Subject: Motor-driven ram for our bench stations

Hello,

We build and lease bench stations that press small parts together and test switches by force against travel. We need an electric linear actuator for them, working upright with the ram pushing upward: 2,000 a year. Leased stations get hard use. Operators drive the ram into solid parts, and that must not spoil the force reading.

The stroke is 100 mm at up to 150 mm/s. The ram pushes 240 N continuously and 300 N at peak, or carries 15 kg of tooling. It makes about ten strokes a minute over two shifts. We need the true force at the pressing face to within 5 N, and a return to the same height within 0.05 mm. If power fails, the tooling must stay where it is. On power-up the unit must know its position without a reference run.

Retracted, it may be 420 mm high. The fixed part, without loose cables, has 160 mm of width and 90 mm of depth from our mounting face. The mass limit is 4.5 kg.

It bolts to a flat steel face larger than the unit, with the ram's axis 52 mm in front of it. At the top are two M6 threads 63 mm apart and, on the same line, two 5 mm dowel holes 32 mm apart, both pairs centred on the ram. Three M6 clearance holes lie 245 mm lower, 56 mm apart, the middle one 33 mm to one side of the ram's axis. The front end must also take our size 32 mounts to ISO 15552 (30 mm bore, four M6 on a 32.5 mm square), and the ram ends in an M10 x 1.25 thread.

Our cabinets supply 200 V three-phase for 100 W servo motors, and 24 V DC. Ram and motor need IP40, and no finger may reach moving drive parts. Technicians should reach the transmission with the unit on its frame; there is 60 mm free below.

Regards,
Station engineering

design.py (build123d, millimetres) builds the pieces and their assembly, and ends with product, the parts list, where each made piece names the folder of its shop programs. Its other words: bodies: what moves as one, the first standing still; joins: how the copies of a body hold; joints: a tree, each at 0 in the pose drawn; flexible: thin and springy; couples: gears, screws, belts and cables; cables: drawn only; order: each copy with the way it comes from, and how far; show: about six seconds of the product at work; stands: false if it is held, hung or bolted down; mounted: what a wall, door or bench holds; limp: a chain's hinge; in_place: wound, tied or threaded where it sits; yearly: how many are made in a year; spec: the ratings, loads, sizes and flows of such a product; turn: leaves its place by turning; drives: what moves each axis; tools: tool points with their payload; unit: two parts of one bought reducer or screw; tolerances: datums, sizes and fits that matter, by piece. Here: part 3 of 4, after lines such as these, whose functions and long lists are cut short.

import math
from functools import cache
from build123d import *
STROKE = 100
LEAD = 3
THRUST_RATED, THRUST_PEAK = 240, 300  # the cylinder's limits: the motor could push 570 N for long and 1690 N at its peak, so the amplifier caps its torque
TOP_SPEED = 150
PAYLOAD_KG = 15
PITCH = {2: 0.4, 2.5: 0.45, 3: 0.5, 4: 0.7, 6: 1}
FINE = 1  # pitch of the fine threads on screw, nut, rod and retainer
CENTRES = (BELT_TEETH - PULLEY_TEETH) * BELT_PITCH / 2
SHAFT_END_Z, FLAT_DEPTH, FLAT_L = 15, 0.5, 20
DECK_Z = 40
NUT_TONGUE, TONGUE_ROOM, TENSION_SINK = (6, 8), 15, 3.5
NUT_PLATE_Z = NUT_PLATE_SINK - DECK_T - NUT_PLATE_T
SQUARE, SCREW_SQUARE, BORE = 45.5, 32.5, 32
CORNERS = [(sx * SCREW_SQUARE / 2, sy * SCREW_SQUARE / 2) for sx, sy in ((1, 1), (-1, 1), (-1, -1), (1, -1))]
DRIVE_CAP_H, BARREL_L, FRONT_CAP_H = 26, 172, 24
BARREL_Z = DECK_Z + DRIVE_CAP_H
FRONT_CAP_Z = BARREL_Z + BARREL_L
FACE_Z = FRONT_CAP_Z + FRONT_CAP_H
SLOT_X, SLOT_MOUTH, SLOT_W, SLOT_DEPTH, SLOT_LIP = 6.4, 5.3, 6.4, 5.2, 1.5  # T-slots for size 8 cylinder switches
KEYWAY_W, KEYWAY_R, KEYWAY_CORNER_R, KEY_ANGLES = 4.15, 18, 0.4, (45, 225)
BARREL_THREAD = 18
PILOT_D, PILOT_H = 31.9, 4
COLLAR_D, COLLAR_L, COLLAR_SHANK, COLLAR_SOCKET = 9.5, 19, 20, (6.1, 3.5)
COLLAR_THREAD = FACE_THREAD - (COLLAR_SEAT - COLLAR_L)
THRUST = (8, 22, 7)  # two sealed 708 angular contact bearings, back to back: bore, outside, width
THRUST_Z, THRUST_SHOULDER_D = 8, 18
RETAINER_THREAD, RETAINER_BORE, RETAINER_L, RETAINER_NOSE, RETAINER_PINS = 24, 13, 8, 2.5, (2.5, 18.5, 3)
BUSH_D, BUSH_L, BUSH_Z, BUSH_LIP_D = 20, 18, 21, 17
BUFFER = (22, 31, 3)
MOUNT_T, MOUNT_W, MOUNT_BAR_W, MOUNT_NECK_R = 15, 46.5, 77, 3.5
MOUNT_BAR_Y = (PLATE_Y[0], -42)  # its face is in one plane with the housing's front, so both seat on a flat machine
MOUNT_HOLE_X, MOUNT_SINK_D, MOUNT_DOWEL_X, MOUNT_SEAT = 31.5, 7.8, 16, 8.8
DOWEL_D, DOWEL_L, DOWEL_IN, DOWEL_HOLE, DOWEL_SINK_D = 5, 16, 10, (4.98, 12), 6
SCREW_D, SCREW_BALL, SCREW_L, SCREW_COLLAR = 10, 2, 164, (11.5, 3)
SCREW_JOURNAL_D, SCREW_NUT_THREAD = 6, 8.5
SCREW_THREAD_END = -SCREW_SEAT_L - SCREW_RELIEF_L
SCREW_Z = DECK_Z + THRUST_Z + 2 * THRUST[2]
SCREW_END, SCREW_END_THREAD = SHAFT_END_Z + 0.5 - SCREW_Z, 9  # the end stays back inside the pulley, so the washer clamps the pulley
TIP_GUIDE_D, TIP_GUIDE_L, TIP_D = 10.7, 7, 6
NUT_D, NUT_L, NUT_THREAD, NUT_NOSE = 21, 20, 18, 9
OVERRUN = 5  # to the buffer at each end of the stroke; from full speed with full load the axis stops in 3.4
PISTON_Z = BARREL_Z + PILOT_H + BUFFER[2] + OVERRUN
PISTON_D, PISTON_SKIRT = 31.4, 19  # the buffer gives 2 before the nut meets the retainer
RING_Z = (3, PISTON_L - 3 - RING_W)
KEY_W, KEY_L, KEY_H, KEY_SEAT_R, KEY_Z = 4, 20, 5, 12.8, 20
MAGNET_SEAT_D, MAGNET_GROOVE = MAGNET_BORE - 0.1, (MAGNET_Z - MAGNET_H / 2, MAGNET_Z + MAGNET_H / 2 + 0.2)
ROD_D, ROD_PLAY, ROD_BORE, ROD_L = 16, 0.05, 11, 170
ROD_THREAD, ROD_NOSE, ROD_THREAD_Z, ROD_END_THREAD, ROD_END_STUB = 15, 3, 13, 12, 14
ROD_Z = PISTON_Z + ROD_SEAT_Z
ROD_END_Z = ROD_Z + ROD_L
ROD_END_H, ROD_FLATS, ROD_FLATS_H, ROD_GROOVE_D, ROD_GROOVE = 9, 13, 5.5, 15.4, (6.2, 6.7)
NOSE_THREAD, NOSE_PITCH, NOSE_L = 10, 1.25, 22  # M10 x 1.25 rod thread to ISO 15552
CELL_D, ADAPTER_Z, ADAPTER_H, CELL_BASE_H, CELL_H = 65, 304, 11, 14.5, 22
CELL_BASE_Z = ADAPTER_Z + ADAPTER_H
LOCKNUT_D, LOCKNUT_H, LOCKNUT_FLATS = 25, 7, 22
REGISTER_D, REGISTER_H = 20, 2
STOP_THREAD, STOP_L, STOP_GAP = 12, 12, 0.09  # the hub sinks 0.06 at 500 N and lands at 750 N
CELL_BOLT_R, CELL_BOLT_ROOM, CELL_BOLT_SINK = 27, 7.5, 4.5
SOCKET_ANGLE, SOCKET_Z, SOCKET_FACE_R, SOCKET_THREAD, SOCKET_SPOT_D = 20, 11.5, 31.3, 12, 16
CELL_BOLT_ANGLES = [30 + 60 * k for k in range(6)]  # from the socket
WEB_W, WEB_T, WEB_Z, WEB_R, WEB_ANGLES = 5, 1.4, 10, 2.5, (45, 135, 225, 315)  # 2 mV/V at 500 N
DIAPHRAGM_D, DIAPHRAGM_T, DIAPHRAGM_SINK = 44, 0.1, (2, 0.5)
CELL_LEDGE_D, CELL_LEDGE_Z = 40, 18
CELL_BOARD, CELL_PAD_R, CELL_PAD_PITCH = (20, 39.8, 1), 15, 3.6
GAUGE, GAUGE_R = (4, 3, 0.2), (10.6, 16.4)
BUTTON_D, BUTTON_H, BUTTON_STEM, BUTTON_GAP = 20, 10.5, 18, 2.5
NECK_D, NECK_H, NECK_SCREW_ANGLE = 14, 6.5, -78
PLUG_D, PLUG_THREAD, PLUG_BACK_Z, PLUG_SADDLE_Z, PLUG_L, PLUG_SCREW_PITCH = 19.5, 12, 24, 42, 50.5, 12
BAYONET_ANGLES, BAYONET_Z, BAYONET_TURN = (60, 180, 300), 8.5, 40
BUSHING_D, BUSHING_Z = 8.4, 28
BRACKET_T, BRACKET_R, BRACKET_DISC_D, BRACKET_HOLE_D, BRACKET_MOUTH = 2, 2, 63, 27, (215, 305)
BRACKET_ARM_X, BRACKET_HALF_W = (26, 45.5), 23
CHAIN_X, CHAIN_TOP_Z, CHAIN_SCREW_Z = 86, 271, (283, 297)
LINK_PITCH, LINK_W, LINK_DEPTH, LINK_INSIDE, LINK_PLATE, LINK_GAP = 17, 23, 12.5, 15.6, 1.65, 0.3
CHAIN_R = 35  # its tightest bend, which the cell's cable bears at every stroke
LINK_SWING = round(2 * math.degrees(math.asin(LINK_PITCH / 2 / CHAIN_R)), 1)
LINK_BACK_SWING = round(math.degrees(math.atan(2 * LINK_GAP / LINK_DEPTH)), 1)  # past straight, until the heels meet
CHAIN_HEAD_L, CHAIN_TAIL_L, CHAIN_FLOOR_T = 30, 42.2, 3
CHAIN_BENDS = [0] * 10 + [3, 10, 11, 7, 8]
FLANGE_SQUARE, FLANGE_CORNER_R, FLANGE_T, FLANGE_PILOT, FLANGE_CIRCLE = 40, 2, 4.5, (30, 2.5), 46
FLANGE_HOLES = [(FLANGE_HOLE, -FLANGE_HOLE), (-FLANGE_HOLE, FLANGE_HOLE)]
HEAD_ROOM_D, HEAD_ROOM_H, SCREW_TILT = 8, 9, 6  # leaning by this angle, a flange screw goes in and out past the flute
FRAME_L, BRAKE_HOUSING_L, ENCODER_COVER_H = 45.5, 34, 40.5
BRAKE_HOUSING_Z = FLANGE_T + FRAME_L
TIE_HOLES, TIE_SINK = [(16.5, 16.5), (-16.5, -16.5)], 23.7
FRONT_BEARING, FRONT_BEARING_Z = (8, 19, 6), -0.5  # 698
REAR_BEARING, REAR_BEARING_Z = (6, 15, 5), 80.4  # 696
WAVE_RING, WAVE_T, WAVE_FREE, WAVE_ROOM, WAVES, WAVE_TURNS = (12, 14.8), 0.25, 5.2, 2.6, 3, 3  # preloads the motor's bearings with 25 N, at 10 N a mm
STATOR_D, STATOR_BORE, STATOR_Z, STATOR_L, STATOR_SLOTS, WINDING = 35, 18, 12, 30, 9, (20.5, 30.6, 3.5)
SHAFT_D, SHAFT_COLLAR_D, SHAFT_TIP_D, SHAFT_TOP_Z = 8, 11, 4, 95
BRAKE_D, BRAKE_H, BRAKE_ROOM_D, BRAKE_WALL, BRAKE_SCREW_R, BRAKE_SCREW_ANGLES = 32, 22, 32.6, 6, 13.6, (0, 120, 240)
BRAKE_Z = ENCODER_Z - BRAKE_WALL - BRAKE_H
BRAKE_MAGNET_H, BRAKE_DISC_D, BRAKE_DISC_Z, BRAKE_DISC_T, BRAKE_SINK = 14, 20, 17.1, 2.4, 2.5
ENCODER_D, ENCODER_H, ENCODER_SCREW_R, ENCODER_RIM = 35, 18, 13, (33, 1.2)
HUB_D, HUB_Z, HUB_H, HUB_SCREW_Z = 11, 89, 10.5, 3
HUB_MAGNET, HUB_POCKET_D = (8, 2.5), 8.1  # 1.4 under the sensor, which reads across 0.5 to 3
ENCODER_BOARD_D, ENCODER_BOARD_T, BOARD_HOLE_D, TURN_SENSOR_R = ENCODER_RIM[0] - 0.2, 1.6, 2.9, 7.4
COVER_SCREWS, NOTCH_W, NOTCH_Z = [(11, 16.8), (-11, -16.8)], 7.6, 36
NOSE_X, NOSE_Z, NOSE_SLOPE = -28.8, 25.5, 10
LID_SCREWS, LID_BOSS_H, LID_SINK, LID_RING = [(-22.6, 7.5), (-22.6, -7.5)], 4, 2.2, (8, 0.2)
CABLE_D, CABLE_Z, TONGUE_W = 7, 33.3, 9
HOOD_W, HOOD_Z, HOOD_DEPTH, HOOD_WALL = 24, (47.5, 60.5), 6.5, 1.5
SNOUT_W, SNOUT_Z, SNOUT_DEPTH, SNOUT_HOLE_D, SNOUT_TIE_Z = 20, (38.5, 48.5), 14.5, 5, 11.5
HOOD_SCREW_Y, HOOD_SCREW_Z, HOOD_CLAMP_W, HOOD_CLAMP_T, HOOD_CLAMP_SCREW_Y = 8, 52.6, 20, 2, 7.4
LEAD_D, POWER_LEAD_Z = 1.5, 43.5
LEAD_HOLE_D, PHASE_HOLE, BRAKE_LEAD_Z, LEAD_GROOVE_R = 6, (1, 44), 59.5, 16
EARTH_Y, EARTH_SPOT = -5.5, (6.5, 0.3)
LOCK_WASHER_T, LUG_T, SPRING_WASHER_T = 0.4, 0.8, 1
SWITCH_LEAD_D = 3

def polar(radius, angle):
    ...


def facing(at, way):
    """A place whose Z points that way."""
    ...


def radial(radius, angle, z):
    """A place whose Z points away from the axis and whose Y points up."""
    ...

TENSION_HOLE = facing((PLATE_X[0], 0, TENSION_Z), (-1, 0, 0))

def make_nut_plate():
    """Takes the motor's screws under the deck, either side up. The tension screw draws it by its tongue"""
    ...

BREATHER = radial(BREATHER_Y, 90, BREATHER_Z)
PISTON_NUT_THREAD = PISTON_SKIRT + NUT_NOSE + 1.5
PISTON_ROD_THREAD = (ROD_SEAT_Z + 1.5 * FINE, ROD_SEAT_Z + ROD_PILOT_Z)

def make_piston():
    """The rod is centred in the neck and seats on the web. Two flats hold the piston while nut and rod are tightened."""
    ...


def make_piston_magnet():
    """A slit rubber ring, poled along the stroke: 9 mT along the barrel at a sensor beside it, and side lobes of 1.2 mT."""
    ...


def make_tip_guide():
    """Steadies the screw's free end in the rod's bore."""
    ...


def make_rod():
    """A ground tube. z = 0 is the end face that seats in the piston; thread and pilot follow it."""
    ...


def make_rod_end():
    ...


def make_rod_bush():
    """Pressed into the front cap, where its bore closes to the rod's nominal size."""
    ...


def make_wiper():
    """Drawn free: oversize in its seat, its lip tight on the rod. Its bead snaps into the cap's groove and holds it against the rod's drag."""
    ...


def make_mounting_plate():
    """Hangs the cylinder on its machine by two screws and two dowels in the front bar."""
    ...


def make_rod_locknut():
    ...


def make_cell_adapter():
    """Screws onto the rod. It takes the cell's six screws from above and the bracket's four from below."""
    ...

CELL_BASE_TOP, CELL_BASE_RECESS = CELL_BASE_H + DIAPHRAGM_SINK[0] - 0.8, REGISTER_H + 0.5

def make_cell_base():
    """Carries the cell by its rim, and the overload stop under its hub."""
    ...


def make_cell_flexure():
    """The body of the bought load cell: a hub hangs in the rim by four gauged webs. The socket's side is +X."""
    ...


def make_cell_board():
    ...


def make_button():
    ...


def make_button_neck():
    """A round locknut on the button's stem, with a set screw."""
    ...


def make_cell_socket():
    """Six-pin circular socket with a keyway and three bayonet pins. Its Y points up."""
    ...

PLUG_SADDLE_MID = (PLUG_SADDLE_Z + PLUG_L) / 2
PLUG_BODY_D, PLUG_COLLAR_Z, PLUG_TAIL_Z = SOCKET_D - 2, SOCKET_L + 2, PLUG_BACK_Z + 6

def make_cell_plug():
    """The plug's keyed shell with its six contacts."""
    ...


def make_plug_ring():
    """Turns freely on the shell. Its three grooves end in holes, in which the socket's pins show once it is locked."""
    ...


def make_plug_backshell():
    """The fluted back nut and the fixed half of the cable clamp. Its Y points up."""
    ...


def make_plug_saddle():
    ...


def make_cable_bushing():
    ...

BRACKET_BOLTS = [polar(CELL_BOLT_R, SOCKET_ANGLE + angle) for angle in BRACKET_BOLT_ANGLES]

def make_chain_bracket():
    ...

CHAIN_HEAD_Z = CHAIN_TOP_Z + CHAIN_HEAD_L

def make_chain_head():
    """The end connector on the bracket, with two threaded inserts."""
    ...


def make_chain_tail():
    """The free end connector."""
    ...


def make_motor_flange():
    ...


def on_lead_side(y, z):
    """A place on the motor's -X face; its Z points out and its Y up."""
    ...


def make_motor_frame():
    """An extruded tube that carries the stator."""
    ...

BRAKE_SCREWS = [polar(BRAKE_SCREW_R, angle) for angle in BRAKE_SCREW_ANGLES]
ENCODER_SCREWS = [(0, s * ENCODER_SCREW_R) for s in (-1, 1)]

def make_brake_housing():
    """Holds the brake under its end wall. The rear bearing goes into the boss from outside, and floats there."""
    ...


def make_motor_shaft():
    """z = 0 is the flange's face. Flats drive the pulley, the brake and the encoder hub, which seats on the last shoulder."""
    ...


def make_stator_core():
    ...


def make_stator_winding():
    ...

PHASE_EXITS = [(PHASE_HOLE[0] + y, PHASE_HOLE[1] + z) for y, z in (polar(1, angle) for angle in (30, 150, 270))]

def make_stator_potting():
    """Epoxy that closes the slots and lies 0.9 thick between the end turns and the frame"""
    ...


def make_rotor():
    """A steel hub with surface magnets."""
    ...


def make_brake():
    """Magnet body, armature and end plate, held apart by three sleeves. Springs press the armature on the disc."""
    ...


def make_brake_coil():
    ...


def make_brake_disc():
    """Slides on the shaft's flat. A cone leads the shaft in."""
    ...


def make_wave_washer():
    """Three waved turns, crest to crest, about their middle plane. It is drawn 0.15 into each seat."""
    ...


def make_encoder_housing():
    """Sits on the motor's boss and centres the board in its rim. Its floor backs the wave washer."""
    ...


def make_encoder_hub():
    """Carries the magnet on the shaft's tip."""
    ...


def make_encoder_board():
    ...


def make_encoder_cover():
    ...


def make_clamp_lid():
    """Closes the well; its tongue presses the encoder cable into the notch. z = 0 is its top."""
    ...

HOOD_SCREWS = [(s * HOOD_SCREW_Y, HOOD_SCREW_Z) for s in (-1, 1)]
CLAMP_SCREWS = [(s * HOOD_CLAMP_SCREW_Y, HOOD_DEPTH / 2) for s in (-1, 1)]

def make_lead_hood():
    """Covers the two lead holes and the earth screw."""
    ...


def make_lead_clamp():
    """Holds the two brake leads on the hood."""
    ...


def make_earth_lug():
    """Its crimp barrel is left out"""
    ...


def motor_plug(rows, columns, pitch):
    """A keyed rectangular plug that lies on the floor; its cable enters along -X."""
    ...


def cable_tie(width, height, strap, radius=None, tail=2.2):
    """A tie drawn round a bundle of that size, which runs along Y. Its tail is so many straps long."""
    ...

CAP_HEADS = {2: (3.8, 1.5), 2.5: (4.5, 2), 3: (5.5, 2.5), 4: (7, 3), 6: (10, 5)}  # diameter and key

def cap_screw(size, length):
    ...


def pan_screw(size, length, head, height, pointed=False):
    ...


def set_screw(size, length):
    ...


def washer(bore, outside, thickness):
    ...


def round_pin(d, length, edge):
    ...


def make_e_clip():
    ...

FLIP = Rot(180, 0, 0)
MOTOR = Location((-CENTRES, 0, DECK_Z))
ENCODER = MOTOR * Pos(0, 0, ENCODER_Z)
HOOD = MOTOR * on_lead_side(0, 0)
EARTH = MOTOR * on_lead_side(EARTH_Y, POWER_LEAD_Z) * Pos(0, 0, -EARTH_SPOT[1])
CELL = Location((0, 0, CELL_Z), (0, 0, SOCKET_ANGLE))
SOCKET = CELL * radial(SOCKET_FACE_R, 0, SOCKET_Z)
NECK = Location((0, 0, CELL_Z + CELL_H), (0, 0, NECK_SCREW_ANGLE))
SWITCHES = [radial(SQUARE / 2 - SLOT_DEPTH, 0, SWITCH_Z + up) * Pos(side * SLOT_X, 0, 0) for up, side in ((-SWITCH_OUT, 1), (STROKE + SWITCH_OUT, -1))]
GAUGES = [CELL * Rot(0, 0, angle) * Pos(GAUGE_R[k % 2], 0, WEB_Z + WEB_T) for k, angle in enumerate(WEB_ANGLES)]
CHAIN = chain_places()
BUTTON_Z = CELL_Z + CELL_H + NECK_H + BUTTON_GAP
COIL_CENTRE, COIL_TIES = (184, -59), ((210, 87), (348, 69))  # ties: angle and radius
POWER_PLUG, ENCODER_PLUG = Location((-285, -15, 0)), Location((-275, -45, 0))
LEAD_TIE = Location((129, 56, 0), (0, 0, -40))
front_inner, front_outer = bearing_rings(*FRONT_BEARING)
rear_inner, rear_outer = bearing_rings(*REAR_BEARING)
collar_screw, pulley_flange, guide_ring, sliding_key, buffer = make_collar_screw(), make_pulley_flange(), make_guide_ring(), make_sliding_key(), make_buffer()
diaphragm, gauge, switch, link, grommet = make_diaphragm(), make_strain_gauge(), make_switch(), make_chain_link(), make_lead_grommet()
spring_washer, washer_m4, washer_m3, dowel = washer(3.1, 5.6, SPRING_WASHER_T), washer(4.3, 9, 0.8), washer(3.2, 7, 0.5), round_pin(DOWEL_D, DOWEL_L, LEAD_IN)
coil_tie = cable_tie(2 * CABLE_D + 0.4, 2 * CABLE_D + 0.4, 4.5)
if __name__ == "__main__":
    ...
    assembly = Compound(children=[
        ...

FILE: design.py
        Location((0, 0, SCREW_Z + SCREW_L)) * make_tip_guide(),  # Tip guide-1
        Location((0, 0, SCREW_Z + SCREW_L + TIP_GUIDE_L + 0.1)) * make_e_clip(),  # Tip clip-1
        Location((0, 0, PISTON_Z)) * make_piston(),  # Piston-1
        *[Location((0, 0, PISTON_Z + z), (0, 0, 90 + 180 * k)) * guide_ring for k, z in enumerate(RING_Z)],  # Guide ring
        *[radial(KEY_SEAT_R, angle, PISTON_Z + KEY_Z) * sliding_key for angle in KEY_ANGLES],  # Sliding key
        Location((0, 0, PISTON_Z + MAGNET_GROOVE[0])) * make_piston_magnet(),  # Piston magnet-1
        *[Location((0, 0, z)) * buffer for z in (BARREL_Z + PILOT_H, FRONT_CAP_Z - PILOT_H - BUFFER[2])],  # Buffer
        Location((0, 0, ROD_Z)) * make_rod(),  # Rod-1
        Location((0, 0, ROD_END_Z)) * make_rod_end(),  # Rod end-1
        Location((0, 0, FRONT_CAP_Z + BUSH_Z)) * make_rod_bush(),  # Rod bush-1
        Location((0, 0, FRONT_CAP_Z + BUSH_Z + BUSH_L)) * make_wiper(),  # Wiper-1
        *[place * switch for place in SWITCHES],  # Proximity sensor
        Location((0, 0, FACE_Z)) * make_mounting_plate(),  # Mounting plate-1
        *[Location((x, y, FACE_Z + MOUNT_SEAT)) * cap_screw(6, 20) for x, y in CORNERS],  # Mounting screw
        *[facing((s * MOUNT_DOWEL_X, MOUNT_BAR_Y[0] + DOWEL_IN, FACE_Z + MOUNT_T / 2), (0, -1, 0)) * dowel for s in (-1, 1)],  # Dowel
        Location((0, 0, ADAPTER_Z - LOCKNUT_H)) * make_rod_locknut(),  # Rod locknut-1
        Location((0, 0, ADAPTER_Z), (0, 0, SOCKET_ANGLE)) * make_cell_adapter(),  # Cell adapter-1
        Location((0, 0, CELL_BASE_Z), (0, 0, SOCKET_ANGLE)) * make_cell_base(),  # Cell base-1
        CELL * Pos(0, 0, DIAPHRAGM_SINK[0] - STOP_GAP - STOP_L) * FLIP * set_screw(STOP_THREAD, STOP_L),  # Overload stop screw, thread lock-1
        CELL * make_cell_flexure(),  # Cell flexure-1
        *[CELL * Pos(0, 0, z) * diaphragm for z in (DIAPHRAGM_SINK[0] - DIAPHRAGM_T, CELL_H - DIAPHRAGM_SINK[1])],  # Diaphragm
        *[place * gauge for place in GAUGES],  # Strain gauge
        CELL * Pos(0, 0, CELL_LEDGE_Z) * make_cell_board(),  # Cell board-1
        *[CELL * Pos(*polar(CELL_BOLT_R, angle), CELL_H - CELL_BOLT_SINK) * cap_screw(4, 40) for angle in CELL_BOLT_ANGLES],  # Cell screw
        Location((0, 0, BUTTON_Z)) * make_button(),  # Button-1
        NECK * make_button_neck(),  # Button neck-1
        NECK * radial(3 + 3, 0, NECK_H / 2) * set_screw(3, 3),  # Neck set screw-1
        SOCKET * make_cell_socket(),  # Cell socket-1
        SOCKET * make_cell_plug(),  # Cell plug-1
        SOCKET * make_plug_ring(),  # Plug ring-1
        SOCKET * make_plug_backshell(),  # Plug backshell-1
        SOCKET * make_cable_bushing(),  # Cable bushing-1
        SOCKET * make_plug_saddle(),  # Plug saddle-1
        *[SOCKET * facing((s * PLUG_SCREW_PITCH / 2, 6.4, PLUG_SADDLE_MID), (0, 1, 0)) * pan_screw(2.5, 16, 5, 2.1) for s in (-1, 1)],  # Saddle screw
        Location((0, 0, ADAPTER_Z)) * make_chain_bracket(),  # Chain bracket-1
        *[Location((x, y, ADAPTER_Z - BRACKET_T)) * FLIP * washer_m4 for x, y in BRACKET_BOLTS],  # Bracket washer
        *[Location((x, y, ADAPTER_Z - BRACKET_T - 0.8)) * FLIP * cap_screw(4, 10) for x, y in BRACKET_BOLTS],  # Bracket screw, thread lock
        CHAIN[0] * Pos(0, 0, CHAIN_HEAD_L) * make_chain_head(),  # Chain head-1
        *[facing((CHAIN_X, -BRACKET_HALF_W, z), (0, -1, 0)) * cap_screw(2.5, 5) for z in CHAIN_SCREW_Z],  # Chain screw, thread lock
        *[place * link for place in CHAIN[:-1]],  # Chain link
        CHAIN[-1] * make_chain_tail(),  # Chain tail-1
        MOTOR * make_motor_flange(),  # Motor flange-1
        MOTOR * Pos(0, 0, FLANGE_T) * make_motor_frame(),  # Motor frame-1
        MOTOR * Pos(0, 0, BRAKE_HOUSING_Z) * make_brake_housing(),  # Brake housing-1
        *[ENCODER * Pos(x, y, -TIE_SINK) * cap_screw(3, 60) for x, y in TIE_HOLES],  # Tie screw
        *[MOTOR * Pos(x, y, FLANGE_T) * cap_screw(4, 14) for x, y in FLANGE_HOLES],  # Motor screw
        MOTOR * Pos(0, 0, NUT_PLATE_Z) * make_nut_plate(),  # Nut plate-1
        Pos(0, 0, DECK_Z) * TENSION_HOLE * Pos(0, 0, -TENSION_SINK) * cap_screw(3, 16),  # Tension screw-1
        MOTOR * make_motor_shaft(),  # Motor shaft-1
        MOTOR * Pos(0, 0, FRONT_BEARING_Z) * front_inner,  # Front bearing inner ring-1
        MOTOR * Pos(0, 0, FRONT_BEARING_Z) * front_outer,  # Front bearing outer ring-1
        MOTOR * Pos(0, 0, REAR_BEARING_Z) * rear_inner,  # Rear bearing inner ring-1
        MOTOR * Pos(0, 0, REAR_BEARING_Z) * rear_outer,  # Rear bearing outer ring-1
        MOTOR * Pos(0, 0, REAR_BEARING_Z + REAR_BEARING[2] + WAVE_ROOM / 2) * make_wave_washer(),  # Wave washer-1
        MOTOR * Pos(0, 0, STATOR_Z) * make_stator_core(),  # Stator-1
        MOTOR * Pos(0, 0, STATOR_Z) * make_stator_winding(),  # Stator winding-1
        MOTOR * Pos(0, 0, STATOR_Z) * make_stator_potting(),  # Stator potting-1
        MOTOR * Pos(0, 0, STATOR_Z) * make_rotor(),  # Rotor-1
        MOTOR * Pos(0, 0, BRAKE_Z) * make_brake(),  # Brake-1
        MOTOR * Pos(0, 0, BRAKE_Z) * make_brake_coil(),  # Brake coil-1
        MOTOR * Pos(0, 0, BRAKE_Z) * make_brake_disc(),  # Brake disc-1
        *[MOTOR * Pos(x, y, BRAKE_Z + BRAKE_SINK) * FLIP * cap_screw(2.5, 25) for x, y in BRAKE_SCREWS],  # Brake screw
        ENCODER * make_encoder_housing(),  # Encoder housing-1
        MOTOR * Pos(0, 0, HUB_Z) * make_encoder_hub(),  # Encoder hub-1
        MOTOR * radial(SHAFT_TIP_D / 2 - FLAT_DEPTH + 4, 0, HUB_Z + HUB_SCREW_Z) * set_screw(3, 4),  # Hub set screw, thread lock-1
        MOTOR * Pos(0, 0, HUB_Z + HUB_H - HUB_MAGNET[1]) * round_pin(*HUB_MAGNET, 0.2),  # Encoder magnet-1
        ENCODER * Pos(0, 0, ENCODER_H) * make_encoder_board(),  # Encoder board-1
        *[ENCODER * Pos(x, y, ENCODER_H + ENCODER_BOARD_T) * cap_screw(2.5, 25) for x, y in ENCODER_SCREWS],  # Board screw
        ENCODER * make_encoder_cover(),  # Encoder cover-1
        *[ENCODER * Pos(x, y, NOTCH_Z) * washer_m3 for x, y in COVER_SCREWS],  # Encoder cover washer
        *[ENCODER * Pos(x, y, NOTCH_Z + 0.5) * spring_washer for x, y in COVER_SCREWS],  # Encoder cover spring washer
        *[ENCODER * Pos(x, y, NOTCH_Z + 0.5 + SPRING_WASHER_T) * pan_screw(3, 45, 5.6, 2.4) for x, y in COVER_SCREWS],  # Encoder cover screw
        ENCODER * Pos(0, 0, ENCODER_COVER_H) * make_clamp_lid(),  # Clamp lid-1
        *[ENCODER * Pos(x, y, ENCODER_COVER_H - LID_SINK) * pan_screw(2.9, 9.5, 5.5, 2.4, True) for x, y in LID_SCREWS],  # Lid screw
        HOOD * make_lead_hood(),  # Lead hood-1
        *[HOOD * Pos(x, y, HOOD_DEPTH) * cap_screw(2, 10) for x, y in HOOD_SCREWS],  # Hood screw
        HOOD * Pos(0, HOOD_Z[1], HOOD_DEPTH / 2) * Rot(-90, 0, 0) * make_lead_clamp(),  # Lead clamp-1
        *[HOOD * facing((x, HOOD_Z[1] + HOOD_CLAMP_T, z), (0, 1, 0)) * pan_screw(2.2, 6.5, 4.2, 1.8, True) for x, z in CLAMP_SCREWS],  # Lead clamp screw
        *[MOTOR * on_lead_side(y, z) * grommet for y, z in (PHASE_HOLE, (0, BRAKE_LEAD_Z))],  # Lead grommet
        EARTH * washer(3.2, 6, LOCK_WASHER_T),  # Earth lock washer-1
        EARTH * Pos(0, 0, LOCK_WASHER_T) * make_earth_lug(),  # Earth lug-1
        EARTH * Pos(0, 0, LOCK_WASHER_T + LUG_T) * spring_washer,  # Earth spring washer-1
        EARTH * Pos(0, 0, LOCK_WASHER_T + LUG_T + SPRING_WASHER_T) * cap_screw(3, 6),  # Earth screw-1
        HOOD * Location(Plane((-SNOUT_W / 2 - 0.9, sum(SNOUT_Z) / 2, SNOUT_TIE_Z), (0, 1, 0), (1, 0, 0))) * cable_tie(SNOUT_Z[1] - SNOUT_Z[0] - 0.2, SNOUT_W - 0.2, 3.6, 1.9, 1.2),  # Hood tie-1
        HOOD * Pos(0, POWER_LEAD_Z - 2.8, SNOUT_DEPTH - HOOD_WALL - 1.25) * Rot(-90, 0, 0) * cable_tie(3.6, 3.6, 2.5),  # Pull stop-1
        POWER_PLUG * motor_plug(2, 3, 4.2),  # Power plug-1
        ENCODER_PLUG * motor_plug(3, 3, 4.2),  # Encoder plug-1
        *[Pos(*COIL_CENTRE) * Rot(0, 0, angle) * Pos(radius, 0, 0) * coil_tie for angle, radius in COIL_TIES],  # Coil tie
        LEAD_TIE * cable_tie(2 * SWITCH_LEAD_D + 0.4, SWITCH_LEAD_D + 0.4, 2.5),  # Lead tie-1
    ])


# ======== Cables
# Supply, from the cabinet's servo amplifier, which is left out with its breaker, overload trip and stop circuit:
#   200 V three-phase: power plug, leads U, V, W to the stator winding; earth lead to its lug on the frame. They bear the motor's 0.7 A rated and 2.2 A peak,
#     but the amplifier is set to 0.43 A, which is 0.19 N m: the cylinder's 300 N over the rod's weight and the drive's drag. If the button strikes at speed, the cell's overload stop takes the blow.
#   24 V, 0.3 A: power plug, two black leads to the brake coil. The stop button drops this rail and the amplifier's contactor. In the cabinet, a relay that comes with the unit, fed by the amplifier's brake output, also opens it whenever the motor isn't driven: before start, after a trip and when the 200 V fails.
#   5 V, 0.1 A, an RS-485 pair, and 3.6 V from the amplifier's battery, which keeps the count of turns: encoder plug, encoder cable to the socket on the encoder board.
#   10 V, 30 mA from the bridge amplifier: cell cable, plug and socket to the cell board, which joins the four gauges into a bridge.
#   24 V, 10 mA each: the two proximity sensors just outside the ends of the stroke, by their own three-core leads, to the amplifier's limit inputs.


def run(body, points):
    """Cable points on one body, each heading from the point before it to the one after it."""
    spots = [Vector(p) for p in points]
    ways = [(spots[min(k + 1, len(spots) - 1)] - spots[max(k - 1, 0)]).normalized() for k in range(len(spots))]
    return [[body, [round(v, 2) for v in spot], [round(v, 3) for v in way]] for spot, way in zip(spots, ways)]


def at(place, x, y, z):
    return tuple((place * Pos(x, y, z)).position)


def wire(d, colour, *runs):
    return {"d": d, "finish": colour, "through": [point for part in runs for point in part]}

def coil_points():
    middle = {210: 87, 240: 80, 270: 75, 300: 72, 330: 68, 348: 69, 20: 74, 50: 80, 80: 77, 110: 72, 140: 68, 170: 63, 188: 67}
    spread = {210: 1, 240: 1.6, 270: 2.6, 300: 2.6, 330: 1.3, 348: 1, 20: 2.4, 50: 3.2, 80: 2.4, 110: 1.4, 140: 1.2, 170: 1.1, 188: 1.1}
    strand, points = CABLE_D / 2 + 0.1, []
    for turn, (side, layer) in enumerate(((1, 0), (-1, 0), (1, 1), (-1, 1))):
        for angle in list(middle)[:6 if turn == 3 else None]:
            x, y = polar(middle[angle] + side * strand * spread[angle] * (1 - 0.6 * layer * (spread[angle] > 2)), angle)
            points.append((COIL_CENTRE[0] + x, COIL_CENTRE[1] + y, 1.1 + strand * (1 + 2 * layer)))
    return points + [(270, -40, 11), (294, 2, 9)]


CHAIN_BODIES = [f"chain link {k + 1}" for k in range(len(CHAIN) - 1)] + ["chain tail"]
SLEEVE = [(-120, 0, 94), (-135, 0, 99), (-153, 0, 97), (-173, 0, 85), (-194, 0, 65), (-218, -3, 40), (-245, -11, 14), (-270, -15, 5), at(POWER_PLUG, 0, 0, 5)]
PHASES = (("red plastic", 0.8, 0.8), ("white plastic", -0.8, 0.8), ("black plastic", 0.8, -0.8))
ENCODER_SOCKET = (-10, 0, ENCODER_H + ENCODER_BOARD_T + 4.5)
COLOURS = ("red plastic", "black plastic", "green plastic", "white plastic", "blue plastic", "yellow plastic")

cables = [
    wire(CABLE_D, "black rubber", run("frame", [at(ENCODER, -19, 0, CABLE_Z), at(ENCODER, NOSE_X, 0, CABLE_Z), (-101, 0, 157), (-116, 0, 150), (-134, 1, 133), (-152, 6, 108), (-172, 10, 78), (-196, 2, 46), (-220, -18, 19), (-250, -41, 7), at(ENCODER_PLUG, 0, 0, 7)])),
    *[wire(0.8, colour, run("frame", [at(ENCODER, ENCODER_SOCKET[0], 1.25 * (k - 2.5), ENCODER_SOCKET[2] + up) for up in (-4.5, 0)] + [at(ENCODER, -13, k - 2.5, CABLE_Z - 1.5), at(ENCODER, -19, 0.9 * (k - 2.5), CABLE_Z)])) for k, colour in enumerate(COLOURS)],
    wire(CABLE_D, "black fabric", run("frame", SLEEVE)),
    *[wire(LEAD_D, colour, run("frame", [at(MOTOR, x, *start) for x in (-WINDING[1] / 2, -19, -23)] + [at(MOTOR, x, y, POWER_LEAD_Z + z) for x in (-31, -37)] + [(-110, y, 88 + z), (SLEEVE[0][0], y, SLEEVE[0][2] + z)]))
      for (colour, y, z), start in zip(PHASES, PHASE_EXITS)],
    wire(LEAD_D, "green plastic", run("frame", [at(MOTOR, -21.6, EARTH_Y + 3.3, POWER_LEAD_Z), at(MOTOR, -30, -0.8, POWER_LEAD_Z - 0.8), at(MOTOR, -37, -0.8, POWER_LEAD_Z - 0.8), (-109, -4, 88), (SLEEVE[0][0], -2, SLEEVE[0][2] - 1)])),
    *[wire(LEAD_D, "black plastic", run("frame", [at(MOTOR, x, y, HOOD_Z[1]) for x in (-BRAKE_D / 2, -23, -29)] + [(-106, y + 5, 103), (-122, 2 * y + 14, 103 + y), (-140, y + 11, 100), (-156, y + 4.4, 95), (-173, y + 3, 84)])) for y in (-0.8, 0.8)],
    wire(CABLE_D, "black rubber",
         run("rod", [at(SOCKET, 0, 0, z) for z in (BUSHING_Z, PLUG_L)] + [(92, 30, 340), (104, 22, 331), (103, 3, 316), (CHAIN_X + 4, -13, CHAIN_HEAD_Z), at(CHAIN[0], 0, 0.6, 12)]),
         *[run(body, [at(place, 0, 0, z) for z in (0, -LINK_PITCH / 2, -LINK_PITCH)])[1:2] for body, place in zip(CHAIN_BODIES[:-1], CHAIN)],
         run("chain tail", [at(CHAIN[-1], 0, 0, -12), at(CHAIN[-1], 0, -2, -30), (101, -72, 6)])[:2],
         run("frame", [(100, -60, 8), (103, -82, 5)] + coil_points())[1:]),
    *[wire(0.5, colour, run("rod", [at(SOCKET, *polar(3.3, 60 * pin), -10.5), at(CELL, 16.5, 1.8 * y, SOCKET_Z + 2), at(CELL, CELL_PAD_R, CELL_PAD_PITCH * y, CELL_LEDGE_Z)])) for colour, pin, y in zip(COLOURS, (3, 2, 1, 0), (-1.5, -0.5, 0.5, 1.5))],
    *[wire(0.3, "copper", run("rod", [at(gauge_place, 0, side, GAUGE[2]), at(CELL * Rot(0, 0, angle), 14.5, 1.4 * side, CELL_LEDGE_Z - 2.5), at(CELL * Rot(0, 0, angle), CELL_PAD_R, side * CELL_PAD_PITCH / 2, CELL_LEDGE_Z)])) for gauge_place, angle in zip(GAUGES, WEB_ANGLES) for side in (-1, 1)],
    *[wire(SWITCH_LEAD_D, "light grey plastic", run("frame", [at(place, 0, 0, 2.6), *[(x, y, z) for x, z in down], (26, y, 72), (33.5, y / 2 + 6, 49), (54, y / 2 + 12, 27), (88, 26 + y / 2, 4), at(LEAD_TIE, -y / 4.4, -8, 2.6), at(LEAD_TIE, -y / 4.4, 8, 2.6), end]))
      for place, y, down, end in zip(SWITCHES, (SLOT_X, -SLOT_X), ([(23.5, 84)], [(SQUARE / 2 - 2.6, z) for z in (150, 130, 116)] + [(26, 97)]), ((160, 112, 10), (167, 106, 10)))],
]


def copies(name, count=1):
    return [f"{name}-{k + 1}" for k in range(count)]


def made(name, material, finish, **more):
    return {name: {"folder": name.lower().replace(" ", "_"), "material": material, "finish": finish, **more}}


def thread(male, d, pitch, start, end):
    start, end = [list(p) if isinstance(p, tuple) else [0, 0, p] for p in (start, end)]
    return {"male": male, "d": d, "pitch": pitch, "from": start, "to": end}


def put(*names, way=(0, 0, 1), travel=30):
    return {"put": list(names), "from": [round(v, 4) for v in way], "travel": travel}


def out_of(place):
    return tuple(Plane(place).z_dir)


def tilted_in(name, x, y):
    """A flange screw is dropped in leaning outward, and stands up as its head passes under the frame."""
    out = Vector(x, y).normalized()
    pivot = Vector(at(MOTOR, x, y, FLANGE_T / 2)) + out * CAP_HEADS[4][0] / 2
    way = Vector(0, 0, 1) + out * math.tan(math.radians(SCREW_TILT))
    return {**put(name, way=way.normalized()), "turn": {"at": list(pivot), "axis": [-out.Y, out.X, 0], "angle": SCREW_TILT}}


BELOW, FRONT, LEFT, RIGHT = (0, 0, -1), (0, -1, 0), (-1, 0, 0), (1, 0, 0)
MOTOR_UNIT = "frameless servo motor with potted winding, 100 W 200 V, 0.32 N m rated, 0.95 N m peak, 3000 rpm"
BRAKE_UNIT = "spring-applied brake 24 V 6.3 W, 0.32 N m"
SCREW_UNIT = "ball screw 10 x 3 with nut, ends machined, greased for life"
THRUST_UNIT = "sealed angular contact ball bearing S708, 8 x 22 x 7, of a matched back-to-back pair (DB) with light preload, greased for life"
FRONT_BEARING_UNIT, REAR_BEARING_UNIT = "ball bearing 698-2Z C3, 8 x 19 x 6", "ball bearing 696-2Z C3, 6 x 15 x 5"
CELL_UNIT = "pancake load cell 500 N, 350 ohm, 2 mV/V, welded 17-4 PH, compensated and calibrated, with 6-pin bayonet socket"
CHAIN_UNIT = f"energy chain 16 x 10, pitch 17, R{CHAIN_R}, with end connectors"
PLUG_UNIT = "keyed circular bayonet plug, 6 pins, shell 10"
CELL_COPIES = ["Cell flexure-1", *copies("Diaphragm", 2), *copies("Strain gauge", 4), "Cell board-1", "Cell socket-1"]
CHAIN_COPIES = copies("Chain link", len(CHAIN) - 1) + ["Chain tail-1"]

product = {
    "name": "Electric rod cylinder with parallel servo motor and load cell",
    "yearly": 2000,
    "pieces": {
        **made("Housing plate", "aluminium 6061-T6", "aluminium"),
        **made("Nut plate", "mild steel S235", "zinc steel"),
        **made("Belt cover", "aluminium 5052-H32", "aluminium"),
        **made("Motor pulley", "aluminium 6061-T6", "aluminium", set=True),
        **made("Screw pulley", "aluminium 6061-T6", "aluminium", set=True),
        **made("Pulley flange", "steel DC01", "zinc steel"),
        **made("Pulley washer", "free-cutting steel 11SMnPb30", "blackened steel"),
        **made("Drive cap", "aluminium A380", "#d4d7dc paint", threads=[thread(False, RETAINER_THREAD, FINE, THRUST_Z + 2 * THRUST[2] + 2, DRIVE_CAP_H + PILOT_H)]),
        **made("Barrel", "aluminium 6063-T6", "aluminium", threads=[thread(False, 6, 1, (x, y, z0), (x, y, z1)) for x, y in CORNERS for z0, z1 in ((0, BARREL_THREAD), (BARREL_L, BARREL_L - BARREL_THREAD))]),
        **made("Front cap", "aluminium A380", "#d4d7dc paint"),
        **made("Collar screw", "bolt steel 23MnB4", "zinc steel", threads=[thread(True, 6, 1, -COLLAR_SHANK, -1.5), thread(False, 6, 1, COLLAR_L - COLLAR_SOCKET[1], COLLAR_L - COLLAR_THREAD)]),
        **made("Bearing retainer", "free-cutting steel 11SMnPb30", "blackened steel", threads=[thread(True, RETAINER_THREAD, FINE, RETAINER_NOSE, RETAINER_L)]),
        **made("Tip guide", "acetal (POM)", "white plastic"),
        **made("Piston", "aluminium 6061-T6", "aluminium", threads=[thread(False, NUT_THREAD, FINE, PISTON_SKIRT, PISTON_NUT_THREAD), thread(False, ROD_THREAD, FINE, *PISTON_ROD_THREAD[::-1])]),
        **made("Guide ring", "acetal (POM)", "#e8dfb0 plastic", flexible=True),
        **made("Sliding key", "acetal (POM)", "#e8dfb0 plastic"),
        **made("Buffer", "rubber NBR", "#8a3424 rubber"),
        **made("Rod", "stainless steel 304", "stainless steel", threads=[thread(True, ROD_THREAD, FINE, ROD_NOSE, ROD_THREAD_Z), thread(False, ROD_END_THREAD, FINE, ROD_L, ROD_L - ROD_END_STUB - 1)]),
        **made("Rod end", "stainless steel 303", "stainless steel", threads=[thread(True, ROD_END_THREAD, FINE, -ROD_END_STUB, -2), thread(True, NOSE_THREAD, NOSE_PITCH, ROD_END_H + NOSE_L, ROD_END_H + 2.5)]),
        **made("Rod bush", "phosphor bronze", "bronze"),
        **made("Mounting plate", "aluminium 6061-T6", "aluminium"),
        **made("Rod locknut", "stainless steel 303", "stainless steel", threads=[thread(False, NOSE_THREAD, NOSE_PITCH, 0, LOCKNUT_H)]),
        **made("Cell adapter", "stainless steel 303", "stainless steel", threads=[thread(False, NOSE_THREAD, NOSE_PITCH, 0, ADAPTER_H + REGISTER_H)]),
        **made("Cell base", "stainless steel 303", "stainless steel", threads=[thread(False, STOP_THREAD, FINE, CELL_BASE_RECESS, CELL_BASE_TOP)]),
        **made("Button", "stainless steel 420", "stainless steel", threads=[thread(True, 6, 1, -BUTTON_STEM, -BUTTON_GAP)]),
        **made("Button neck", "stainless steel 303", "stainless steel", threads=[thread(False, 6, 1, 0, NECK_H)]),
        **made("Chain bracket", "stainless steel 304", "stainless steel"),
        **made("Motor flange", "aluminium 6061-T6", "aluminium"),
        **made("Motor frame", "aluminium 6063-T6", "#2e3033 paint"),
        **made("Brake housing", "aluminium 6063-T6", "#101012 paint"),
        **made("Motor shaft", "steel C45", "steel"),
        **made("Encoder housing", "aluminium 6061-T6", "aluminium"),
        **made("Encoder hub", "aluminium 6061-T6", "aluminium"),
        **made("Encoder board", "FR4", "green"),
        **made("Encoder cover", "PC-ABS V0", "black plastic"),
        **made("Clamp lid", "PC-ABS V0", "black plastic"),
        **made("Lead hood", "PBT-GF30 V0", "black plastic"),
        **made("Lead clamp", "PBT-GF30 V0", "black plastic"),
        "Belt": {"bought": "toothed belt HTD 201-3M-9, 3 mm pitch", "material": "rubber CR", "finish": "black rubber", "grams": 5},
        "Ball screw": {"bought": SCREW_UNIT, "material": "steel", "finish": "steel", "grams": 108, "threads": [thread(True, THRUST[0], FINE, -2 * THRUST[2] - SCREW_NUT_THREAD, SCREW_THREAD_END), thread(False, 3, PITCH[3], SCREW_END, SCREW_END + SCREW_END_THREAD)]},
        "Ball nut": {"bought": SCREW_UNIT, "material": "steel", "finish": "steel", "grams": 50, "threads": [thread(True, NUT_THREAD, FINE, NUT_L, NUT_L + NUT_NOSE)]},
        "Thrust bearing inner ring": {"bought": THRUST_UNIT, "material": "steel", "finish": "steel", "grams": 4},
        "Thrust bearing outer ring": {"bought": THRUST_UNIT, "material": "steel", "finish": "steel", "grams": 8},
        "Front bearing inner ring": {"bought": FRONT_BEARING_UNIT, "material": "steel", "finish": "steel"},
        "Front bearing outer ring": {"bought": FRONT_BEARING_UNIT, "material": "steel", "finish": "steel"},
        "Rear bearing inner ring": {"bought": REAR_BEARING_UNIT, "material": "steel", "finish": "steel"},
        "Rear bearing outer ring": {"bought": REAR_BEARING_UNIT, "material": "steel", "finish": "steel"},
        "Wave washer": {"bought": f"crest-to-crest wave spring 12 x 14.8, 3 turns of 0.25, free length {WAVE_FREE}, 25 N at {WAVE_ROOM}", "material": "spring steel", "finish": "blackened steel", "flexible": True},
        "Wiper": {"bought": "snap-in rod wiper 16 x 26 x 5, with retaining bead", "material": "TPU", "finish": "black rubber", "grams": 2},
        "Piston magnet": {"bought": "piston magnet ring for bore 32, 31 x 25 x 5, rubber-bonded ferrite, poled along its axis", "material": "rubber NBR", "finish": "#3a3430 rubber", "grams": 4.8},
        "Breather": {"bought": "sintered breather plug M3", "material": "brass", "finish": "brass", "threads": [thread(True, 3, 0.5, 0, -3.5)]},
        "Overload stop screw, thread lock": {"bought": "set screw with flat point ISO 4026, M12 x 1 x 12", "material": "steel", "finish": "blackened steel", "threads": [thread(True, STOP_THREAD, FINE, 0, -STOP_L)]},
        "Proximity sensor": {"bought": "magnetic proximity sensor for T-slot 8, drop-in with cam clamp, PNP, 24 V, with 3-core cable", "material": "PA6", "finish": "light grey plastic", "grams": 3},
        "Stator": {"bought": MOTOR_UNIT, "material": "steel", "finish": "dark grey steel", "grams": 98},
        "Stator winding": {"bought": MOTOR_UNIT, "material": "copper", "finish": "copper", "grams": 62},
        "Stator potting": {"bought": MOTOR_UNIT, "material": "epoxy", "finish": "#2b2b2b plastic", "grams": 4},
        "Rotor": {"bought": MOTOR_UNIT, "material": "steel", "finish": "nickel", "grams": 38},
        "Brake": {"bought": BRAKE_UNIT, "material": "steel", "finish": "zinc steel", "grams": 85},
        "Brake coil": {"bought": BRAKE_UNIT, "material": "copper", "finish": "copper", "grams": 13},
        "Brake disc": {"bought": BRAKE_UNIT, "material": "steel", "finish": "blackened steel", "grams": 7},
        "Encoder magnet": {"bought": "encoder magnet 8 x 2.5, NdFeB N35SH, poled across its diameter", "material": "steel", "finish": "nickel", "grams": 1},
        "Cell flexure": {"bought": CELL_UNIT, "material": "stainless steel", "finish": "stainless steel", "grams": 360, "threads": [thread(False, 6, 1, DIAPHRAGM_SINK[0], CELL_H)]},
        "Diaphragm": {"bought": CELL_UNIT, "material": "stainless steel", "finish": "stainless steel", "grams": 1.1},
        "Cell board": {"bought": CELL_UNIT, "material": "FR4", "finish": "green", "grams": 2},
        "Strain gauge": {"bought": CELL_UNIT, "material": "polyimide", "finish": "#c98a2b plastic", "grams": 0.01},
        "Cell socket": {"bought": CELL_UNIT, "material": "stainless steel", "finish": "stainless steel", "grams": 14},
        "Cell plug": {"bought": PLUG_UNIT, "material": "aluminium", "finish": "#77745f paint", "grams": 9, "threads": [thread(True, PLUG_THREAD, FINE, PLUG_BACK_Z, PLUG_TAIL_Z)]},
        "Plug ring": {"bought": PLUG_UNIT, "material": "aluminium", "finish": "#77745f paint", "grams": 6},
        "Plug backshell": {"bought": "backshell with cable clamp, shell 10", "material": "aluminium", "finish": "#77745f paint", "grams": 7,
                           "threads": [thread(False, PLUG_THREAD, FINE, PLUG_BACK_Z, PLUG_TAIL_Z + 0.5)] + [thread(False, 2.5, 0.45, (s * PLUG_SCREW_PITCH / 2, -1.6, PLUG_SADDLE_MID), (s * PLUG_SCREW_PITCH / 2, -6.4, PLUG_SADDLE_MID)) for s in (-1, 1)]},
        "Plug saddle": {"bought": "cable clamp saddle, shell 10", "material": "aluminium", "finish": "#77745f paint", "grams": 2},
        "Chain head": {"bought": CHAIN_UNIT, "material": "PA6-GF30", "finish": "black plastic", "grams": 5, "threads": [thread(False, 2.5, 0.45, (0, -LINK_DEPTH / 2, z - CHAIN_HEAD_Z), (0, CHAIN_FLOOR_T - LINK_DEPTH / 2, z - CHAIN_HEAD_Z)) for z in CHAIN_SCREW_Z]},
        "Chain link": {"bought": CHAIN_UNIT, "material": "PA6-GF30", "finish": "black plastic", "grams": 2.3},
        "Chain tail": {"bought": CHAIN_UNIT, "material": "PA6-GF30", "finish": "black plastic", "grams": 6},
        "Power plug": {"bought": "keyed plug, 6 poles, 4.2 mm pitch, 250 V 9 A", "material": "PA6", "finish": "white plastic", "grams": 5},
        "Encoder plug": {"bought": "keyed plug, 9 poles, 4.2 mm pitch", "material": "PA6", "finish": "white plastic", "grams": 7},
        "Encoder cover screw": {"bought": "cross-recessed pan head screw DIN 7985, M3 x 45", "material": "steel", "finish": "zinc steel", "threads": [thread(True, 3, 0.5, 0, -45)]},
        "Cable bushing": {"bought": "rubber cable bushing for shell 10 clamp", "material": "rubber CR", "finish": "black rubber"},
        "Lead grommet": {"bought": "silicone grommet sleeve, 4.4 bore, for a 6 mm hole", "material": "silicone", "finish": "black rubber"},
        "Earth lug": {"bought": "ring terminal M3", "material": "brass", "finish": "tin"},
        "Earth lock washer": {"bought": "serrated lock washer DIN 6798 A M3, 6 x 0.4", "material": "spring steel", "finish": "zinc steel"},
        **{name: {"bought": "spring lock washer DIN 7980 M3", "material": "spring steel", "finish": "zinc steel"} for name in ("Earth spring washer", "Encoder cover spring washer")},
        "Hood tie": {"bought": "cable tie 3.6 mm", "material": "PA6", "finish": "black plastic", "grams": 0.3},
        "Pull stop": {"bought": "cable tie 2.5 mm, round the power leads behind the hood's wall", "material": "PA6", "finish": "black plastic", "grams": 0.1},
        "Coil tie": {"bought": "cable tie 4.5 mm", "material": "PA6", "finish": "black plastic", "grams": 0.5},
        "Lead tie": {"bought": "cable tie 2.5 mm", "material": "PA6", "finish": "black plastic", "grams": 0.2},
        **{name: {"bought": part, "finish": "stainless steel"} for name, part in {
            "Cover screw": "ISO4762 M3x10", "Cover washer": "ISO7089 M3", "Mounting screw": "ISO4762 M6x20", "Cell screw": "ISO4762 M4x40", "Bracket screw, thread lock": "ISO4762 M4x10",
            "Chain screw, thread lock": "ISO4762 M2.5x5", "Motor screw": "ISO4762 M4x14", "Hood screw": "ISO4762 M2x10"}.items()},
        **{name: {"bought": part} for name, part in {
            "Cylinder screw": "ISO4762 M6x16", "Earth screw": "ISO4762 M3x6", "Tie screw": "ISO4762 M3x60", "Brake screw": "ISO4762 M2.5x25",
            "Board screw": "ISO4762 M2.5x25", "Saddle screw": "ISO7045 M2.5x16",
            "Lid screw": "TAPPING 2.9x9.5", "Lead clamp screw": "TAPPING 2.2x6.5", "Pulley set screw, thread lock": "ISO4026 M4x5", "Pulley screw, thread lock": "ISO4762 M3x10", "Hub set screw, thread lock": "ISO4026 M3x4",
            "Neck set screw": "ISO4026 M3x3", "Bearing locknut, thread lock": "ISO4032 M8x1", "Tension screw": "ISO4762 M3x16",
            "Bracket washer": "ISO7089 M4", "Encoder cover washer": "ISO7089 M3", "Dowel": "ISO2338 5x16", "Tip clip": "DIN6799 4"}.items()},
    },
    "bodies": {
        "frame": ["Housing plate-1"],
        "rod": ["Ball nut-1", "Piston-1", *copies("Guide ring", 2), *copies("Sliding key", 2), "Piston magnet-1", "Rod-1", "Rod end-1", "Rod locknut-1", "Cell adapter-1", "Cell base-1", *CELL_COPIES,
                "Overload stop screw, thread lock-1", *copies("Cell screw", 6), "Button-1", "Button neck-1", "Neck set screw-1", "Cell plug-1", "Plug ring-1", "Plug backshell-1", "Cable bushing-1", "Plug saddle-1",
                *copies("Saddle screw", 2), "Chain bracket-1", *copies("Bracket washer", 4), *copies("Bracket screw, thread lock", 4), "Chain head-1", *copies("Chain screw, thread lock", 2)],
        "screw": ["Ball screw-1", *copies("Thrust bearing inner ring", 2), "Bearing locknut, thread lock-1", "Tip guide-1", "Tip clip-1", "Screw pulley-1", "Pulley flange-3", "Pulley flange-4", "Pulley washer-1", "Pulley screw, thread lock-1"],
        "rotor": ["Motor shaft-1", "Rotor-1", "Front bearing inner ring-1", "Rear bearing inner ring-1", "Brake disc-1", "Encoder hub-1", "Hub set screw, thread lock-1", "Encoder magnet-1",
                  "Motor pulley-1", "Pulley flange-1", "Pulley flange-2", "Pulley set screw, thread lock-1"],
        **{body: [copy] for body, copy in zip(CHAIN_BODIES, CHAIN_COPIES)},
    },
    "joins": [
        *[[f"Pulley flange-{k + 1}", f"{name} pulley-1", "stake"] for k, name in enumerate(("Motor", "Motor", "Screw", "Screw"))],
        ["Rod bush-1", "Front cap-1", "press"], ["Wiper-1", "Front cap-1", "snap"], ["Buffer-1", "Drive cap-1", "glue"], ["Buffer-2", "Front cap-1", "glue"],
        ["Piston magnet-1", "Piston-1", "glue"], *[[ring, "Piston-1", "snap"] for ring in copies("Guide ring", 2)], ["Tip clip-1", "Ball screw-1", "snap"],
        *[[dowel, "Mounting plate-1", "press"] for dowel in copies("Dowel", 2)],
        *[[piece, "Cell flexure-1", "weld"] for piece in (*copies("Diaphragm", 2), "Cell socket-1")],  # these, and the next, by the cell's maker
        *[[piece, "Cell flexure-1", "glue"] for piece in (*copies("Strain gauge", 4), "Cell board-1")],
        ["Stator-1", "Motor frame-1", "glue"], ["Rotor-1", "Motor shaft-1", "glue"], ["Encoder magnet-1", "Encoder hub-1", "glue"],
        ["Front bearing inner ring-1", "Motor shaft-1", "press"], ["Rear bearing inner ring-1", "Motor shaft-1", "press"], ["Front bearing outer ring-1", "Motor flange-1", "glue"],
        ["Ball nut-1", "Piston-1", "glue"], ["Rod-1", "Piston-1", "glue"], ["Rod end-1", "Rod-1", "glue"], ["Bearing retainer-1", "Drive cap-1", "glue"],
        *[[sensor, "Barrel-1", "clamp"] for sensor in copies("Proximity sensor", 2)],
        ["Lead grommet-1", "Motor frame-1", "press"], ["Lead grommet-2", "Brake housing-1", "press"], ["Hood tie-1", "Lead hood-1", "tie"],
    ],
    "joints": [
        {"name": "stroke", "type": "slide", "on": "frame", "moves": "rod", "at": [0, 0, FACE_Z], "axis": [0, 0, 1], "range": [-OVERRUN, STROKE + OVERRUN]},  # from buffer to buffer; it works from 0 to STROKE
        {"name": "screw", "type": "hinge", "on": "frame", "moves": "screw", "at": [0, 0, SCREW_Z - THRUST[2]], "axis": [0, 0, 1]},
        {"name": "motor", "type": "hinge", "on": "frame", "moves": "rotor", "at": [-CENTRES, 0, DECK_Z], "axis": [0, 0, 1]},
        *[{"name": f"chain pivot {k + 1}", "type": "hinge", "on": (["rod"] + CHAIN_BODIES)[k], "moves": CHAIN_BODIES[k], "at": list(place.position), "axis": list(-Plane(place).x_dir), "range": [-LINK_BACK_SWING - bend, LINK_SWING - bend], "limp": True}
          for k, (place, bend) in enumerate(zip(CHAIN, CHAIN_BENDS))],
    ],
    "couples": [
        {"follows": "screw", "drive": "stroke", "ratio": -360 / LEAD, "between": ["Ball screw-1", "Ball nut-1"], "unit": True},
        {"follows": "motor", "drive": "screw", "between": ["Motor pulley-1", "Screw pulley-1"], "belt": "Belt-1"},
    ],
    "drives": [{"joint": "stroke", "by": ["Stator-1", "Rotor-1"], "rated": THRUST_RATED, "peak": THRUST_PEAK, "speed": TOP_SPEED, "brake": True}],
    "tools": [{"on": "Button-1", "at": [0, 0, BUTTON_Z + BUTTON_H], "payload_kg": PAYLOAD_KG}],
    "cables": cables,
    "order": [
        {"group": "screw", "steps": [
            put("Ball screw-1", "Ball nut-1"),
            put("Bearing retainer-1", way=BELOW, travel=60),
            put("Thrust bearing inner ring-2", "Thrust bearing outer ring-2", way=BELOW, travel=50),
            put("Thrust bearing inner ring-1", "Thrust bearing outer ring-1", way=BELOW, travel=50),
            put("Bearing locknut, thread lock-1", way=BELOW, travel=40),
        ]},
        {"group": "piston", "steps": [
            put("Piston-1"),
            {"put": ["Piston magnet-1"], "in_place": "opened"},
            put("Guide ring-1", way=BELOW, travel=15),
            put("Guide ring-2", travel=25),
            *[put(key, way=(*polar(1, angle), 0), travel=10) for key, angle in zip(copies("Sliding key", 2), KEY_ANGLES)],
        ]},
        {"group": "rod", "steps": [put("Rod-1"), put("Rod end-1", travel=15)]},
        {"group": "front cap", "steps": [put("Front cap-1"), put("Rod bush-1"), put("Wiper-1", travel=10), put("Buffer-2", way=BELOW, travel=10), put("Breather-1", way=out_of(BREATHER), travel=10)]},
        {"group": "screw pulley", "steps": [put("Screw pulley-1"), put("Pulley flange-3", way=BELOW, travel=10), put("Pulley flange-4", travel=20)]},
        {"group": "cylinder", "steps": [
            put("Drive cap-1"),
            put("@screw", travel=70),
            put("Buffer-1", travel=180),
            put("@piston", travel=180),
            put("Tip guide-1", travel=15),
            put("Tip clip-1", way=LEFT, travel=12),
            put("@rod", travel=130),  # tightened between the flats of rod end and piston
            put("Barrel-1", travel=255),
            put(*copies("Collar screw", 4), way=BELOW, travel=45),
            put("@front cap", travel=85),
            put(*copies("Collar screw", 8)[4:], travel=45),
            put("@screw pulley", way=BELOW, travel=30),
            put("Pulley washer-1", way=BELOW, travel=10),
            put("Pulley screw, thread lock-1", way=BELOW, travel=15),
        ]},
        {"group": "rotor", "steps": [put("Motor shaft-1"), put("Rotor-1", travel=95), put("Front bearing inner ring-1", "Front bearing outer ring-1", way=BELOW, travel=35)]},
        {"group": "stator", "steps": [
            put("Motor frame-1"),
            put("Stator-1", "Stator winding-1", "Stator potting-1", travel=50),
            *[put(piece, way=LEFT, travel=10) for piece in ("Earth lock washer-1", "Earth lug-1", "Earth spring washer-1", "Earth screw-1")],
        ]},
        {"group": "brake", "steps": [
            put("Brake housing-1"),
            put("Brake-1", "Brake coil-1", "Brake disc-1", way=BELOW, travel=35),
            put(*copies("Brake screw", 3), way=BELOW, travel=40),
        ]},
        {"group": "motor pulley", "steps": [put("Motor pulley-1"), put("Pulley flange-1", way=BELOW, travel=10), put("Pulley flange-2", travel=15)]},
        {"group": "motor", "steps": [
            put("Motor flange-1"),
            put("@rotor", travel=40),
            put("@stator", travel=105),
            put("@brake", travel=60),  # with 24 V on its leads, so that the loose disc centres itself and the turning shaft finds its flat
            put(*copies("Tie screw", 2), travel=90),
            put("Rear bearing inner ring-1", "Rear bearing outer ring-1", travel=20),  # pressed by its inner ring, with the shaft's other end on an anvil
            put("Wave washer-1", travel=15),
            put(*copies("Lead grommet", 2), way=LEFT, travel=10),
            {"put": ["Pull stop-1"], "in_place": "tied"},
            put("Lead hood-1", way=LEFT, travel=18),
            put(*copies("Hood screw", 2), way=LEFT, travel=15),
            {"put": ["Hood tie-1"], "in_place": "tied"},
            put("Lead clamp-1", travel=8),
            put(*copies("Lead clamp screw", 2), travel=10),
            put("Encoder hub-1", travel=12),
            put("Hub set screw, thread lock-1", way=RIGHT, travel=10),
            put("Encoder magnet-1", travel=10),
            put("Encoder housing-1", travel=25),
            put("Encoder board-1", travel=10),
            put(*copies("Board screw", 2)),
            put("Encoder cover-1", travel=45),
            put(*copies("Encoder cover washer", 2), travel=10),
            put(*copies("Encoder cover spring washer", 2), travel=10),
            put(*copies("Encoder cover screw", 2), travel=55),
            put("Clamp lid-1", travel=12),
            put(*copies("Lid screw", 2), travel=15),
            put("@motor pulley", way=BELOW, travel=25),
            put("Pulley set screw, thread lock-1", way=RIGHT, travel=12),
            *[tilted_in(screw, x, y) for screw, (x, y) in zip(copies("Motor screw", 2), FLANGE_HOLES)],
        ]},
        {"group": "mount", "steps": [put("Mounting plate-1"), put(*copies("Dowel", 2), way=FRONT, travel=15)]},
        {"group": "load cell", "steps": [
            put(*CELL_COPIES),
            put("Cell base-1", way=BELOW, travel=10),
            put("Overload stop screw, thread lock-1", way=BELOW, travel=20),  # set last, by a key through the adapter, to touch the hub under 750 N
            put("Cell adapter-1", way=BELOW, travel=10),
            put(*copies("Cell screw", 6), travel=50),
        ]},
        {"group": "button", "steps": [put("Button-1"), put("Button neck-1", way=BELOW, travel=20)]},
        put("Housing plate-1"),
        put("@cylinder"),
        put(*copies("Cylinder screw", 4), way=BELOW),
        put("Nut plate-1", way=BELOW),
        put("Tension screw-1", way=LEFT, travel=25),  # it keeps the nut plate from falling out
        put("@motor"),  # its screws ride up into their pockets until it is seated
        {"put": ["Belt-1"], "in_place": "threaded"},  # the tension screw draws it to 35 N a span, and then the motor's screws are tightened
        put("Belt cover-1", way=BELOW, travel=45),
        *[put(f"{name}-{k}", f"{name}-{k + 1}", way=way, travel=15) for k, way in ((1, LEFT), (3, RIGHT)) for name in ("Cover washer", "Cover screw")],
        put("@mount", travel=60),
        put(*copies("Mounting screw", 4)),
        put(*copies("Proximity sensor", 2), way=RIGHT, travel=10),
        put("Rod locknut-1", travel=20),
        put("@load cell", travel=45),  # locked by a 22 spanner on the locknut, before the bracket and its screws fence that in
        {"put": ["Chain bracket-1"], "path": [[0, 0, -LOCKNUT_H - 0.5], [*polar(CELL_D, sum(BRACKET_MOUTH) / 2 + 180), 0]]},  # its mouth passes the rod under the locknut
        put(*copies("Bracket washer", 4), way=BELOW, travel=10),
        put(*copies("Bracket screw, thread lock", 4), way=BELOW, travel=15),  # driven with the rod run out
        put("@button", travel=15),
        put("Neck set screw-1", way=(*polar(1, NECK_SCREW_ANGLE), 0), travel=10),
        put("Chain head-1", way=(0, 1, 0), travel=15),
        put(*copies("Chain screw, thread lock", 2), way=FRONT, travel=10),
        *[{"put": [link], "in_place": "opened"} for link in CHAIN_COPIES],  # each link's cheeks spring over the next one's pins
        put("Cell plug-1", way=out_of(SOCKET), travel=15),
        {**put("Plug ring-1", way=out_of(SOCKET)), "turn": {"at": list(SOCKET.position), "axis": list(out_of(SOCKET)), "angle": BAYONET_TURN}},
        put("Plug backshell-1", way=out_of(SOCKET), travel=10),
        put("Cable bushing-1", way=out_of(SOCKET)),
        put("Plug saddle-1", travel=10),
        put(*copies("Saddle screw", 2), travel=20),
        put("Power plug-1", "Encoder plug-1"),
        {"put": [*copies("Coil tie", 2), "Lead tie-1"], "in_place": "tied"},
    ],
    "stands": False,
    "mounted": ["Mounting plate-1", "Housing plate-1"],
    "show": [
        {"move": {"stroke": 20}, "seconds": 0.6},
        {"move": {"stroke": 90, **{f"chain pivot {k + 1}": -bend for k, bend in enumerate(CHAIN_BENDS) if bend}}, "seconds": 1},
        {"move": {"stroke": STROKE}, "seconds": 1.5, "steady": True},
        {"move": {"stroke": STROKE}, "seconds": 0.6},
        {"move": {"stroke": 20, **{f"chain pivot {k + 1}": 0 for k, bend in enumerate(CHAIN_BENDS) if bend}}, "seconds": 1.4},
        {"move": {"stroke": 0}, "seconds": 0.8},
    ],
